Hello,

We sell liquid test reagents to hospital and water laboratories, and we need our own small plastic reagent bottle with a screw cap. We expect to use 500,000 a year. It ships full, then stands on a bench where people in gloves open it, pour or pipette, and close it again.

Each bottle carries 125 ml, with the liquid staying below the neck. Our carton cells take 55 mm across and 125 mm high, cap on. The wrap-round label is 65 mm high and needs a straight wall. Empty, with its cap, the bottle should weigh no more than 30 g. It must stand on a 10 degree slope, full or empty.

The neck must be 24-410: 23.47 to 23.88 mm over the thread, 21.08 to 21.49 mm at the root, 3.175 mm pitch, at least 1.5 turns. Some users fit their own droppers, which reach 13 mm below the rim. Some kits also get a shrink band over the cap, which must not slide off.

Contents are water, buffers, ethanol or bleach, and nothing may leach into them. Closed bottles see -15 to 50 °C. They must not leak upside down with 0.75 bar inside. Our capping line tightens to 1.5 N m, at times 1.8; opening should take no more than 1 N m.

We aim for 0.15 euro per capped bottle, unlabelled.

We know you as a general plastics works with extrusion, thermoforming, injection, rotational and several kinds of blow moulding, plus machining and printing, and suppliers of liners, foils, glass and metal closures.

Regards,
Purchasing

---

**What the bottle has to survive**

Three load cases matter. The first is pressure: the brief asks for 0.75 bar upside down, and I design to 0.85 bar. The second is the capping line, which reaches 1.8 N m; I design to 2 N m. The third is standing on a 10 degree slope, where the empty bottle is the harder case because the cap and neck raise its centre of gravity. I rate the bottle at 130 ml, a little over the 125 ml fill.

The price aim of 0.15 euro leaves room for two mouldings and little else. Every extra piece, insert or trimming step has to justify itself.

**A round body sized by label and fill**

The carton cell allows 55 mm across. With a 1.4 mm wall, the 65 mm label zone of such a body alone would hold 139 ml, before any heel or shoulder. That is plastic spent on volume nobody fills. At 49 mm the inside is 46.2 mm across, or 1,676 mm² of area, so 125 ml takes about 75 mm of height. This suits the label.

The straight wall starts at 6 mm, above the R6 heel, and ends at about 78.4 mm, where the R10 shoulder begins. That gives 72 mm for the label. The shoulder slopes at 20 degrees, so an inverted bottle drains to the neck. About 140 ml fits below the neck and 146 ml to the brim. With the neck finish and the cap's 1.5 mm top wall, the height is 112.9 mm.

**HDPE for the bottle, and how thick**

PP would survive an autoclave, but it turns brittle in the cold, and these bottles ship full at -15 °C. HDPE stays tough there and bears water, buffers, ethanol and bleach.

The base sets the wall. Taken as a plain disc of 18.5 mm radius under 0.085 MPa, a 1.4 mm base sees 0.75 × 0.085 × 18.5² / 1.4² = 11 MPa if the heel clamps it fully, and about 19 MPa if the heel only supports it. At 20 °C HDPE yields at about 26 MPa. At 1.0 mm the same range is 22 to 37 MPa, which is too much. At 1.7 mm the capped bottle comes to about 30 g, which leaves no slack. I take 1.4 mm throughout.

**Making a neck that can seal**

Extrusion blow moulding has cheap tools, but it leaves a pinch-off seam and a neck that must be trimmed. That puts chips near the reagent and a cut edge where the seal lands. Injection blow moulding forms the neck in the injection step, on a core rod, and blows only the body. Bore, rim, thread and bead come out to size with nothing to cut, and 500,000 a year carries the second set of tools.

The thread is 23.7 mm over a 21.4 mm root, and the bore is 18.6 mm. The cap's core is 24.1 mm, which leaves 0.2 mm of play a side. Both threads are drawn as plain bands at 23.9 mm, midway between the two. The thread is 8 mm long, or 2.5 turns.

**A base with its own mould insert**

The preform's gate mark sits in the middle of the base, so the middle must stay off the bench. A shallow arch that runs out at both sides would draw off with the two mould halves and save an insert, but 1.5 mm of depth is too little under pressure. Under lasting load at 50 °C I take HDPE's stiffness as 200 MPa, which gives a 1.4 mm disc a bending stiffness of 54 N mm. A flat base of 18.5 mm radius then sags 0.085 × 18.5⁴ / (64 × 54) = 2.9 mm, even if the heel clamps it, and an arch stiffens it one way only. The bottle could rock by a few degrees and tip.

So the base is a round dome, 32 mm across and 5 mm deep, with a flat crown for the gate mark. It locks into a mould of two halves, so a separate insert forms it and draws back before they open. The dome is blended at R4 and leaves a flat foot ring 37 mm across. Taken as part of a ball of 28.1 mm radius, it would in theory snap through at 1.2 × 200 × (1.4 / 28.1)² = 0.60 MPa. Real shells may reach only a fifth of that, 0.12 MPa, which is still above the 0.085 MPa I design to.

**Sealing without a liner**

A lined cap is forgiving of a rough rim, but the liner is another piece to buy and fit, and another material touching the reagent. With an injected bore I can mould the seal into the cap.

A plug ring hangs 3.5 mm from the cap's ceiling and tapers 5 degrees a side. Its nose is about 18.4 mm across and drops freely into the 18.6 mm bore. Just below the mouth's 0.5 mm lead-in, the ring measures 18.9 mm, which is 0.3 mm tight on the diameter. Internal pressure pushes the ring outwards, against the bore.

The rim then lands on the ceiling, which is the stop and a second seal. At 2 N m and a friction of 0.2 the thread pulls with about 410 N: 2,000 N mm / (11.3 mm × 0.25 + 10.2 mm × 0.2). Over the 64 mm² of flat rim that is 6.4 MPa.

On opening, the plug lets go after 1.7 mm of rise, about half a turn. Two turns of thread still hold the cap while pressure escapes.

**The cap as a moulding**

PP is stiffer than HDPE, which suits a skirt under thread load and a ring that must keep its squeeze. The cap is injection moulded through the middle of its top, where a 0.4 mm dimple sinks the gate mark. The core unscrews, so the thread is not stretched over steel. The parting line lies at the skirt's edge, away from the seal.

For gloved hands there are 46 upright V grooves. With R0.3 at their roots they are 0.8 mm deep and leave at least 1.1 mm of wall.

**Room for the shrink band and other closures**

A bead 27.8 mm across and 1 mm thick stands below the cap. A shrink band tucks in under it against the 24 mm neck, which should keep it from sliding off. The bead's top is 16.5 mm below the rim. At 15 mm it would be 1 mm short of the standard's least clear height, and other closures could meet it before they seal; the last 0.5 mm is for scatter in moulding. Our cap reaches 13.5 mm, so 3 mm stays open and the bead takes no closing load.

**Bought parts and assembly**

Nothing is bought but granulate; labels and bands are the customer's. Both pieces are moulded and left to finish shrinking. Rim, bore, threads and plug are inspected and dust is blown out. The bottle is filled upright, the cap is set on from above and screwed down 2.5 turns to 1.5 N m, and the label and any band follow.

**Check against the brief**

- 125 ml below the neck: met, 140 ml.
- 55 mm across, 125 mm high: met, 49 and 112.9 mm.
- 65 mm of straight wall: met, 72 mm.
- 30 g empty: met, about 26 g.
- 10 degree slope: met at room pressure. The worst case is empty: 18.5 mm of foot under a centre of gravity at about 55 mm gives over 18 degrees. Under pressure at 50 °C: to be tested, as the dome must stay off the bench.
- 24-410 neck: thread met as drawn, 23.7 and 21.4 mm, 3.175 mm pitch, 2.5 turns. The root is only 0.09 mm under its upper limit, so it isn't shown to hold in moulding: measured necks must prove it, or the root moves towards 21.3 mm. Clear height met: the bead leaves 16.5 mm below the rim, where the standard has at least 16.
- Droppers reaching 13 mm: met, 16.5 mm clear.
- Shrink band stays on: to be tested with the customer's band. The bead stands 1.9 mm proud of the neck all round.
- Nothing leaches: only HDPE and PP touch the contents; to be tested with each reagent.
- No leak at 0.75 bar: to be tested. At 20 °C the base's 11 to 19 MPa stays below the short-term yield of 26. At 50 °C HDPE yields at roughly half that, so strength there isn't shown: the domed base has to be worked out under lasting load, at its thinnest blown spot, and thickened if it falls short.
- Capping at up to 1.8 N m: to be tested. The rim's 6.4 MPa is low against HDPE's 26; the cap's inside corner is estimated at 18 MPa at 2 N m, against a yield of about 33, both at 20 °C. The corner's creep at 50 °C has yet to be worked out.
- Opening within 1 N m: to be tested. Creep should bring it to about half the closing torque.
- -15 to 50 °C, and the -20 °C I aim for: to be tested, above all a drop on the PP cap in the cold, and water freezing in a closed bottle.
- 0.15 euro: not costed; granulate, machine time and tools have to be added up before release. One material per piece, no liner and no trimming serve it; a base insert adds to the tool cost.

Of the weak spots, the first and the last stay open; the others are limits on use. The dome's strength in the warm is an estimate. If it sinks to the bench under pressure, the bottle rocks and could tip, so trial bottles must pass that test at 50 °C before any are sold. Ethanol warmed in a closed bottle reaches an estimated 0.7 bar at 60 °C; above that the cap would have to be loosened, which lets out vapour that can catch fire. One bottle serves all reagents, so I rate it to the brief's 50 °C and no higher. The HDPE bottle cannot be autoclaved, and neither plastic suits aromatic or chlorinated solvents. A 24-410 closure reaching 16.5 mm or more below the rim meets the bead. The round body has no flats, so the hand holds the opening torque by friction alone; if a trial in wet gloves fails, the body needs ribs clear of the label.

design.py (build123d, millimetres) builds the pieces and their assembly, and ends with product, the parts list, where each made piece names the folder of its shop programs. Its other words: bodies: what moves as one, the first standing still; joints: a tree, each at 0 in the pose drawn; holds_by: the pair that keeps a setting, or hand, or load; stops: copies that meet at the end of a range; order: each copy with the way it comes from, and how far; show: about six seconds of the product at work; comes_out: pulls right out; yearly: how many are made in a year; spec: the ratings, loads, sizes and flows of such a product; fills: oil, gas, sand, potting or vacuum in a vessel, not drawn.

FILE: design.py
from math import radians, tan

from build123d import *


HEIGHT = 112.9
TOP_WALL = 1.5  # of the cap, over the rim
RIM_Z = HEIGHT - TOP_WALL
WALL = 1.4  # of the bottle
DRAFT = 1

# Neck finish 24-410 (SPI SP-410): one start, right hand, 8 threads an inch, buttress form
NECK_T, CAP_T, PITCH = 23.7, 24.1, 3.175  # size T of the neck's mould and of the cap's core
THREAD_D = (NECK_T + CAP_T) / 2  # both threads are drawn plain, midway between the two
ROOT_D, THREAD_START = 21.4, 1.5  # sizes E and S
FINISH_H = 17.5  # down to the bead's underside: 16 clear, 0.5 for scatter, and the bead
THREAD_L, FLANK_H = 8, 0.7
BORE_D = ROOT_D - 2 * WALL  # the plug's seat, formed on the core rod
MOUTH_W, MOUTH_H = 0.4, 0.5  # lead-in for the plug
THREAD_Z = RIM_Z - THREAD_START - FLANK_H

# Bottle
BODY_D, HEEL_R = 49, 6
SHOULDER_Z, SHOULDER_SLOPE, SHOULDER_R = 90, 20, 10
NECK_D, NECK_R = 24, 2
BEAD_D, BEAD_H = 27.8, 1
DOME_D, DOME_TOP_D, DOME_H = 32, 16, 5  # the base's push-up: a round dome with a flat crown, formed by its own mould insert
DOME_R = 4  # blends the dome into crown and foot
BEAD_Z = RIM_Z - FINISH_H

# Cap
CAP_D, CAP_H, CAP_R = 28.4, 15, 2
BAND_H = 2
GROOVES, GROOVE_W, GROOVE_DEPTH = 46, 1.5, 1
GROOVE_R = 0.3  # at the root of the V
DIMPLE_D, DIMPLE_FLOOR_D, DIMPLE_H = 2, 1.2, 0.4  # sinks the gate mark
PANEL_WALL = 2  # the top inside the plug
LEAD_IN_D, INSIDE_R = 24.7, 1.2  # the radius carries the thread's pull into the top
PLUG_L, PLUG_WALL, PLUG_TAPER = 3.5, 1, 5
PLUG_ROOT_R, PLUG_R = 0.4, 0.2
SQUEEZE = 0.3  # of the plug at the top of the bore, on the diameter
CAP_Z = HEIGHT - CAP_H
CEILING = CAP_H - TOP_WALL
LEAD_IN_H = THREAD_Z - THREAD_L - CAP_Z


def slope(degrees):
    return tan(radians(degrees))


def corners(section, *points):
    return [section.vertices().sort_by_distance(point)[0] for point in points]


def make_body():
    """The bottle's outside as a solid, without bead and thread."""
    r, neck, root = BODY_D / 2, NECK_D / 2, ROOT_D / 2
    wall_top = SHOULDER_Z - (r - neck) * slope(SHOULDER_SLOPE)
    with BuildPart() as body:
        with BuildSketch(Plane.XZ) as section:
            Polygon((0, DOME_H), (DOME_TOP_D / 2, DOME_H), (DOME_D / 2, 0), (r, 0), (r, wall_top), (neck, SHOULDER_Z), (neck, BEAD_Z),
                    (root, BEAD_Z + BEAD_H), (root, RIM_Z), (0, RIM_Z), align=None)
            fillet(corners(section, (r, 0)), HEEL_R)
            fillet(corners(section, (r, wall_top)), SHOULDER_R)
            fillet(corners(section, (neck, SHOULDER_Z)), NECK_R)
            fillet(corners(section, (DOME_TOP_D / 2, DOME_H), (DOME_D / 2, 0)), DOME_R)
        revolve(axis=Axis.Z)
    return body.part


def make_finish(thread_d=THREAD_D):
    """What stands out on the neck: the 24-410 thread, and the bead that anchors a shrink band."""
    root, crest, neck, r = ROOT_D / 2, thread_d / 2, NECK_D / 2, BEAD_D / 2
    end, top, flare = THREAD_Z - THREAD_L, BEAD_Z + BEAD_H, slope(DRAFT)
    with BuildPart() as finish:
        with BuildSketch(Plane.XZ):
            Polygon((root, end - FLANK_H), (crest, end), (crest, THREAD_Z), (root, THREAD_Z + FLANK_H), align=None)
            Polygon((root, BEAD_Z), (neck, BEAD_Z), (r, BEAD_Z + (r - neck) * flare), (r, top - (r - root) * flare), (root, top), align=None)
        revolve(axis=Axis.Z)
    return finish.part


def make_bottle():
    with BuildPart() as bottle:
        add(make_body())
        offset(amount=-WALL, openings=bottle.faces().sort_by(Axis.Z)[-1])
        add(make_finish())
        rim = bottle.faces().sort_by(Axis.Z)[-1]
        chamfer(rim.inner_wires()[0].edges(), MOUTH_W, MOUTH_H, reference=rim)
    return bottle.part


def make_groove():
    """One V of the grip; it leans with the skirt and runs out in the rounded edge."""
    root = CAP_D / 2 - BAND_H * slope(DRAFT) - GROOVE_DEPTH
    with BuildPart() as groove:
        with BuildSketch(Location((root, 0, BAND_H), (0, -DRAFT, 0))) as section:
            Polygon((0, 0), (2 * GROOVE_DEPTH, -GROOVE_W), (2 * GROOVE_DEPTH, GROOVE_W), align=None)
            fillet(corners(section, (0, 0)), GROOVE_R)
        extrude(amount=CAP_H)
    return groove.part


def make_cap(thread_d=THREAD_D):
    r, thread, floor, panel, tip = CAP_D / 2, thread_d / 2, CAP_H - DIMPLE_H, CAP_H - PANEL_WALL, CEILING - PLUG_L
    plug = (BORE_D + SQUEEZE) / 2 + MOUTH_H * slope(PLUG_TAPER)
    # The plug ring wedges in the bore and seals before the rim lands on the ceiling.
    ring = [(plug - PLUG_WALL, panel), (plug - PLUG_WALL + (panel - tip) * slope(DRAFT), tip),
            (plug - PLUG_L * slope(PLUG_TAPER), tip), (plug, CEILING)]
    with BuildPart() as cap:
        with BuildSketch(Plane.XZ) as section:
            Polygon((LEAD_IN_D / 2, 0), (r, 0), (r - CAP_H * slope(DRAFT), CAP_H), (DIMPLE_D / 2, CAP_H), (DIMPLE_FLOOR_D / 2, floor),
                    (0, floor), (0, panel), *ring, (thread, CEILING), (thread, LEAD_IN_H), align=None)
            fillet(corners(section, (r, CAP_H)), CAP_R)
            fillet(corners(section, (thread, CEILING)), INSIDE_R)
            fillet(corners(section, ring[0]), PLUG_ROOT_R)
            fillet(corners(section, *ring[1:]), PLUG_R)
        revolve(axis=Axis.Z)
        groove = make_groove()
        with PolarLocations(0, GROOVES):
            add(groove, mode=Mode.SUBTRACT)
    return cap.part


if __name__ == "__main__":
    assembly = Compound(children=[
        Location((0, 0, 0)) * make_bottle(),  # Bottle-1
        Location((0, 0, CAP_Z)) * make_cap(),  # Cap-1
    ])

NECK_THREAD = {"male": True, "d": THREAD_D, "pitch": PITCH, "from": [0, 0, THREAD_Z], "to": [0, 0, THREAD_Z - THREAD_L]}
CAP_THREAD = {"male": False, "d": THREAD_D, "pitch": PITCH, "from": [0, 0, LEAD_IN_H], "to": [0, 0, CEILING - INSIDE_R]}

# Degrees of unscrewing until the plug lets go, the threads part, and the skirt is over the rim
UNSEALED, FREE, OFF = (round(360 * rise / PITCH) for rise in (SQUEEZE / 2 / slope(PLUG_TAPER), THREAD_L, CAP_H))
LIFT = 15  # of the loose cap, straight up
PAIR = ["Cap-1", "Bottle-1"]
HOLD_CAP = {"grip": "Cap-1", "at": [CAP_D / 2, 0, CAP_Z + CAP_H / 2], "hold": "Bottle-1"}
TWIST = {"joint": "cap", **HOLD_CAP, "by": [PAIR], "source": "peaks: usual for 24 mm caps; the plug's drag: worked"}
RAISE = {"mate": "24-410 neck", **HOLD_CAP, "by": ["weight"], "source": "worked"}
CARRY = {"grip": "Bottle-1", "at": [BODY_D / 2, 0, HEIGHT / 2], "by": ["weight"], "source": "worked"}
# The leak test. Capped at 20 C, ethanol makes 0.7 bar at 60 C, and less at the 50 C that the bottle is rated to.
TEST_BAR = 0.85

product = {
    "name": "Reagent bottle, 130 ml, with 24-410 screw cap",
    "yearly": 500000,
    "pieces": {
        "Bottle": {"folder": "bottle", "material": "HDPE", "finish": "white plastic", "threads": [NECK_THREAD]},
        "Cap": {"folder": "cap", "material": "PP", "finish": "white plastic", "threads": [CAP_THREAD]},
    },
    "bodies": {"bottle": ["Bottle-1"], "cap": ["Cap-1"]},
    "joints": [{"name": "cap", "type": "screw", "on": "bottle", "moves": "cap", "at": [0, 0, RIM_Z], "axis": [0, 0, 1],
                "pitch": PITCH, "range": [0, OFF], "comes_out": True, "holds_by": PAIR}],
    "stops": [{"joint": "cap", "at": 0, "between": PAIR}],  # the rim on the cap's ceiling
    "order": [{"put": ["Bottle-1"]}, {"put": ["Cap-1"], "from": [0, 0, 1], "travel": 20}],  # the last 8 mm are screwed
    "show": [{"move": {"cap": OFF}, "seconds": 3}, {"move": {"cap": 0}, "seconds": 3}],
    "fills": [{"in": "Bottle-1", "of": "water", "litres": 0.13}],
    "spec": {
        "size": [BODY_D, BODY_D, HEIGHT],
        "grams": 26 + 130,  # empty, and its fill
        "mates": [["Bottle-1", "24-410 neck"], ["Cap-1", "24-410 cap"]],
        "wetted": PAIR, "meets": ["water", "ethanol", "bleach"], "range_c": [-20, 50], "bar": TEST_BAR,
        "loads": [{"in": "Bottle-1", "bar": TEST_BAR}, {"joint": "cap", "newton_metres": 2}],
        "flows": [{"of": "water", "bar": TEST_BAR, "in": [0, 0, SHOULDER_Z], "out": [CAP_D / 2, 0, (BEAD_Z + CAP_Z) / 2],
                   "open": {"cap": OFF}, "shut": {"cap": 0}}],
        "acts": [
            {"act": "lift", "mate": "bench", **CARRY, "curve": [[0, 1.5], [100, 1.5]]},  # full
            {"act": "screw cap open", **TWIST, "from": 0, "to": FREE, "curve": [[0, 0], [3, 800], [20, 400], [UNSEALED, 10], [FREE, 5]]},
            {"act": "take cap off", **RAISE, "curve": [[0, 0.03], [LIFT, 0.03]]},
            {"act": "pour", "mate": "beaker", **CARRY, "curve": [[0, 1.5], [90, 1], [120, 0.2]]},  # N against degrees of tilt
            {"act": "set cap on", **RAISE, "curve": [[0, -0.03], [LIFT, -0.03]]},
            {"act": "screw cap close", **TWIST, "from": FREE, "to": 0, "curve": [[FREE, 5], [UNSEALED, 10], [20, 470], [0, 1500]]},
        ],
    },
}
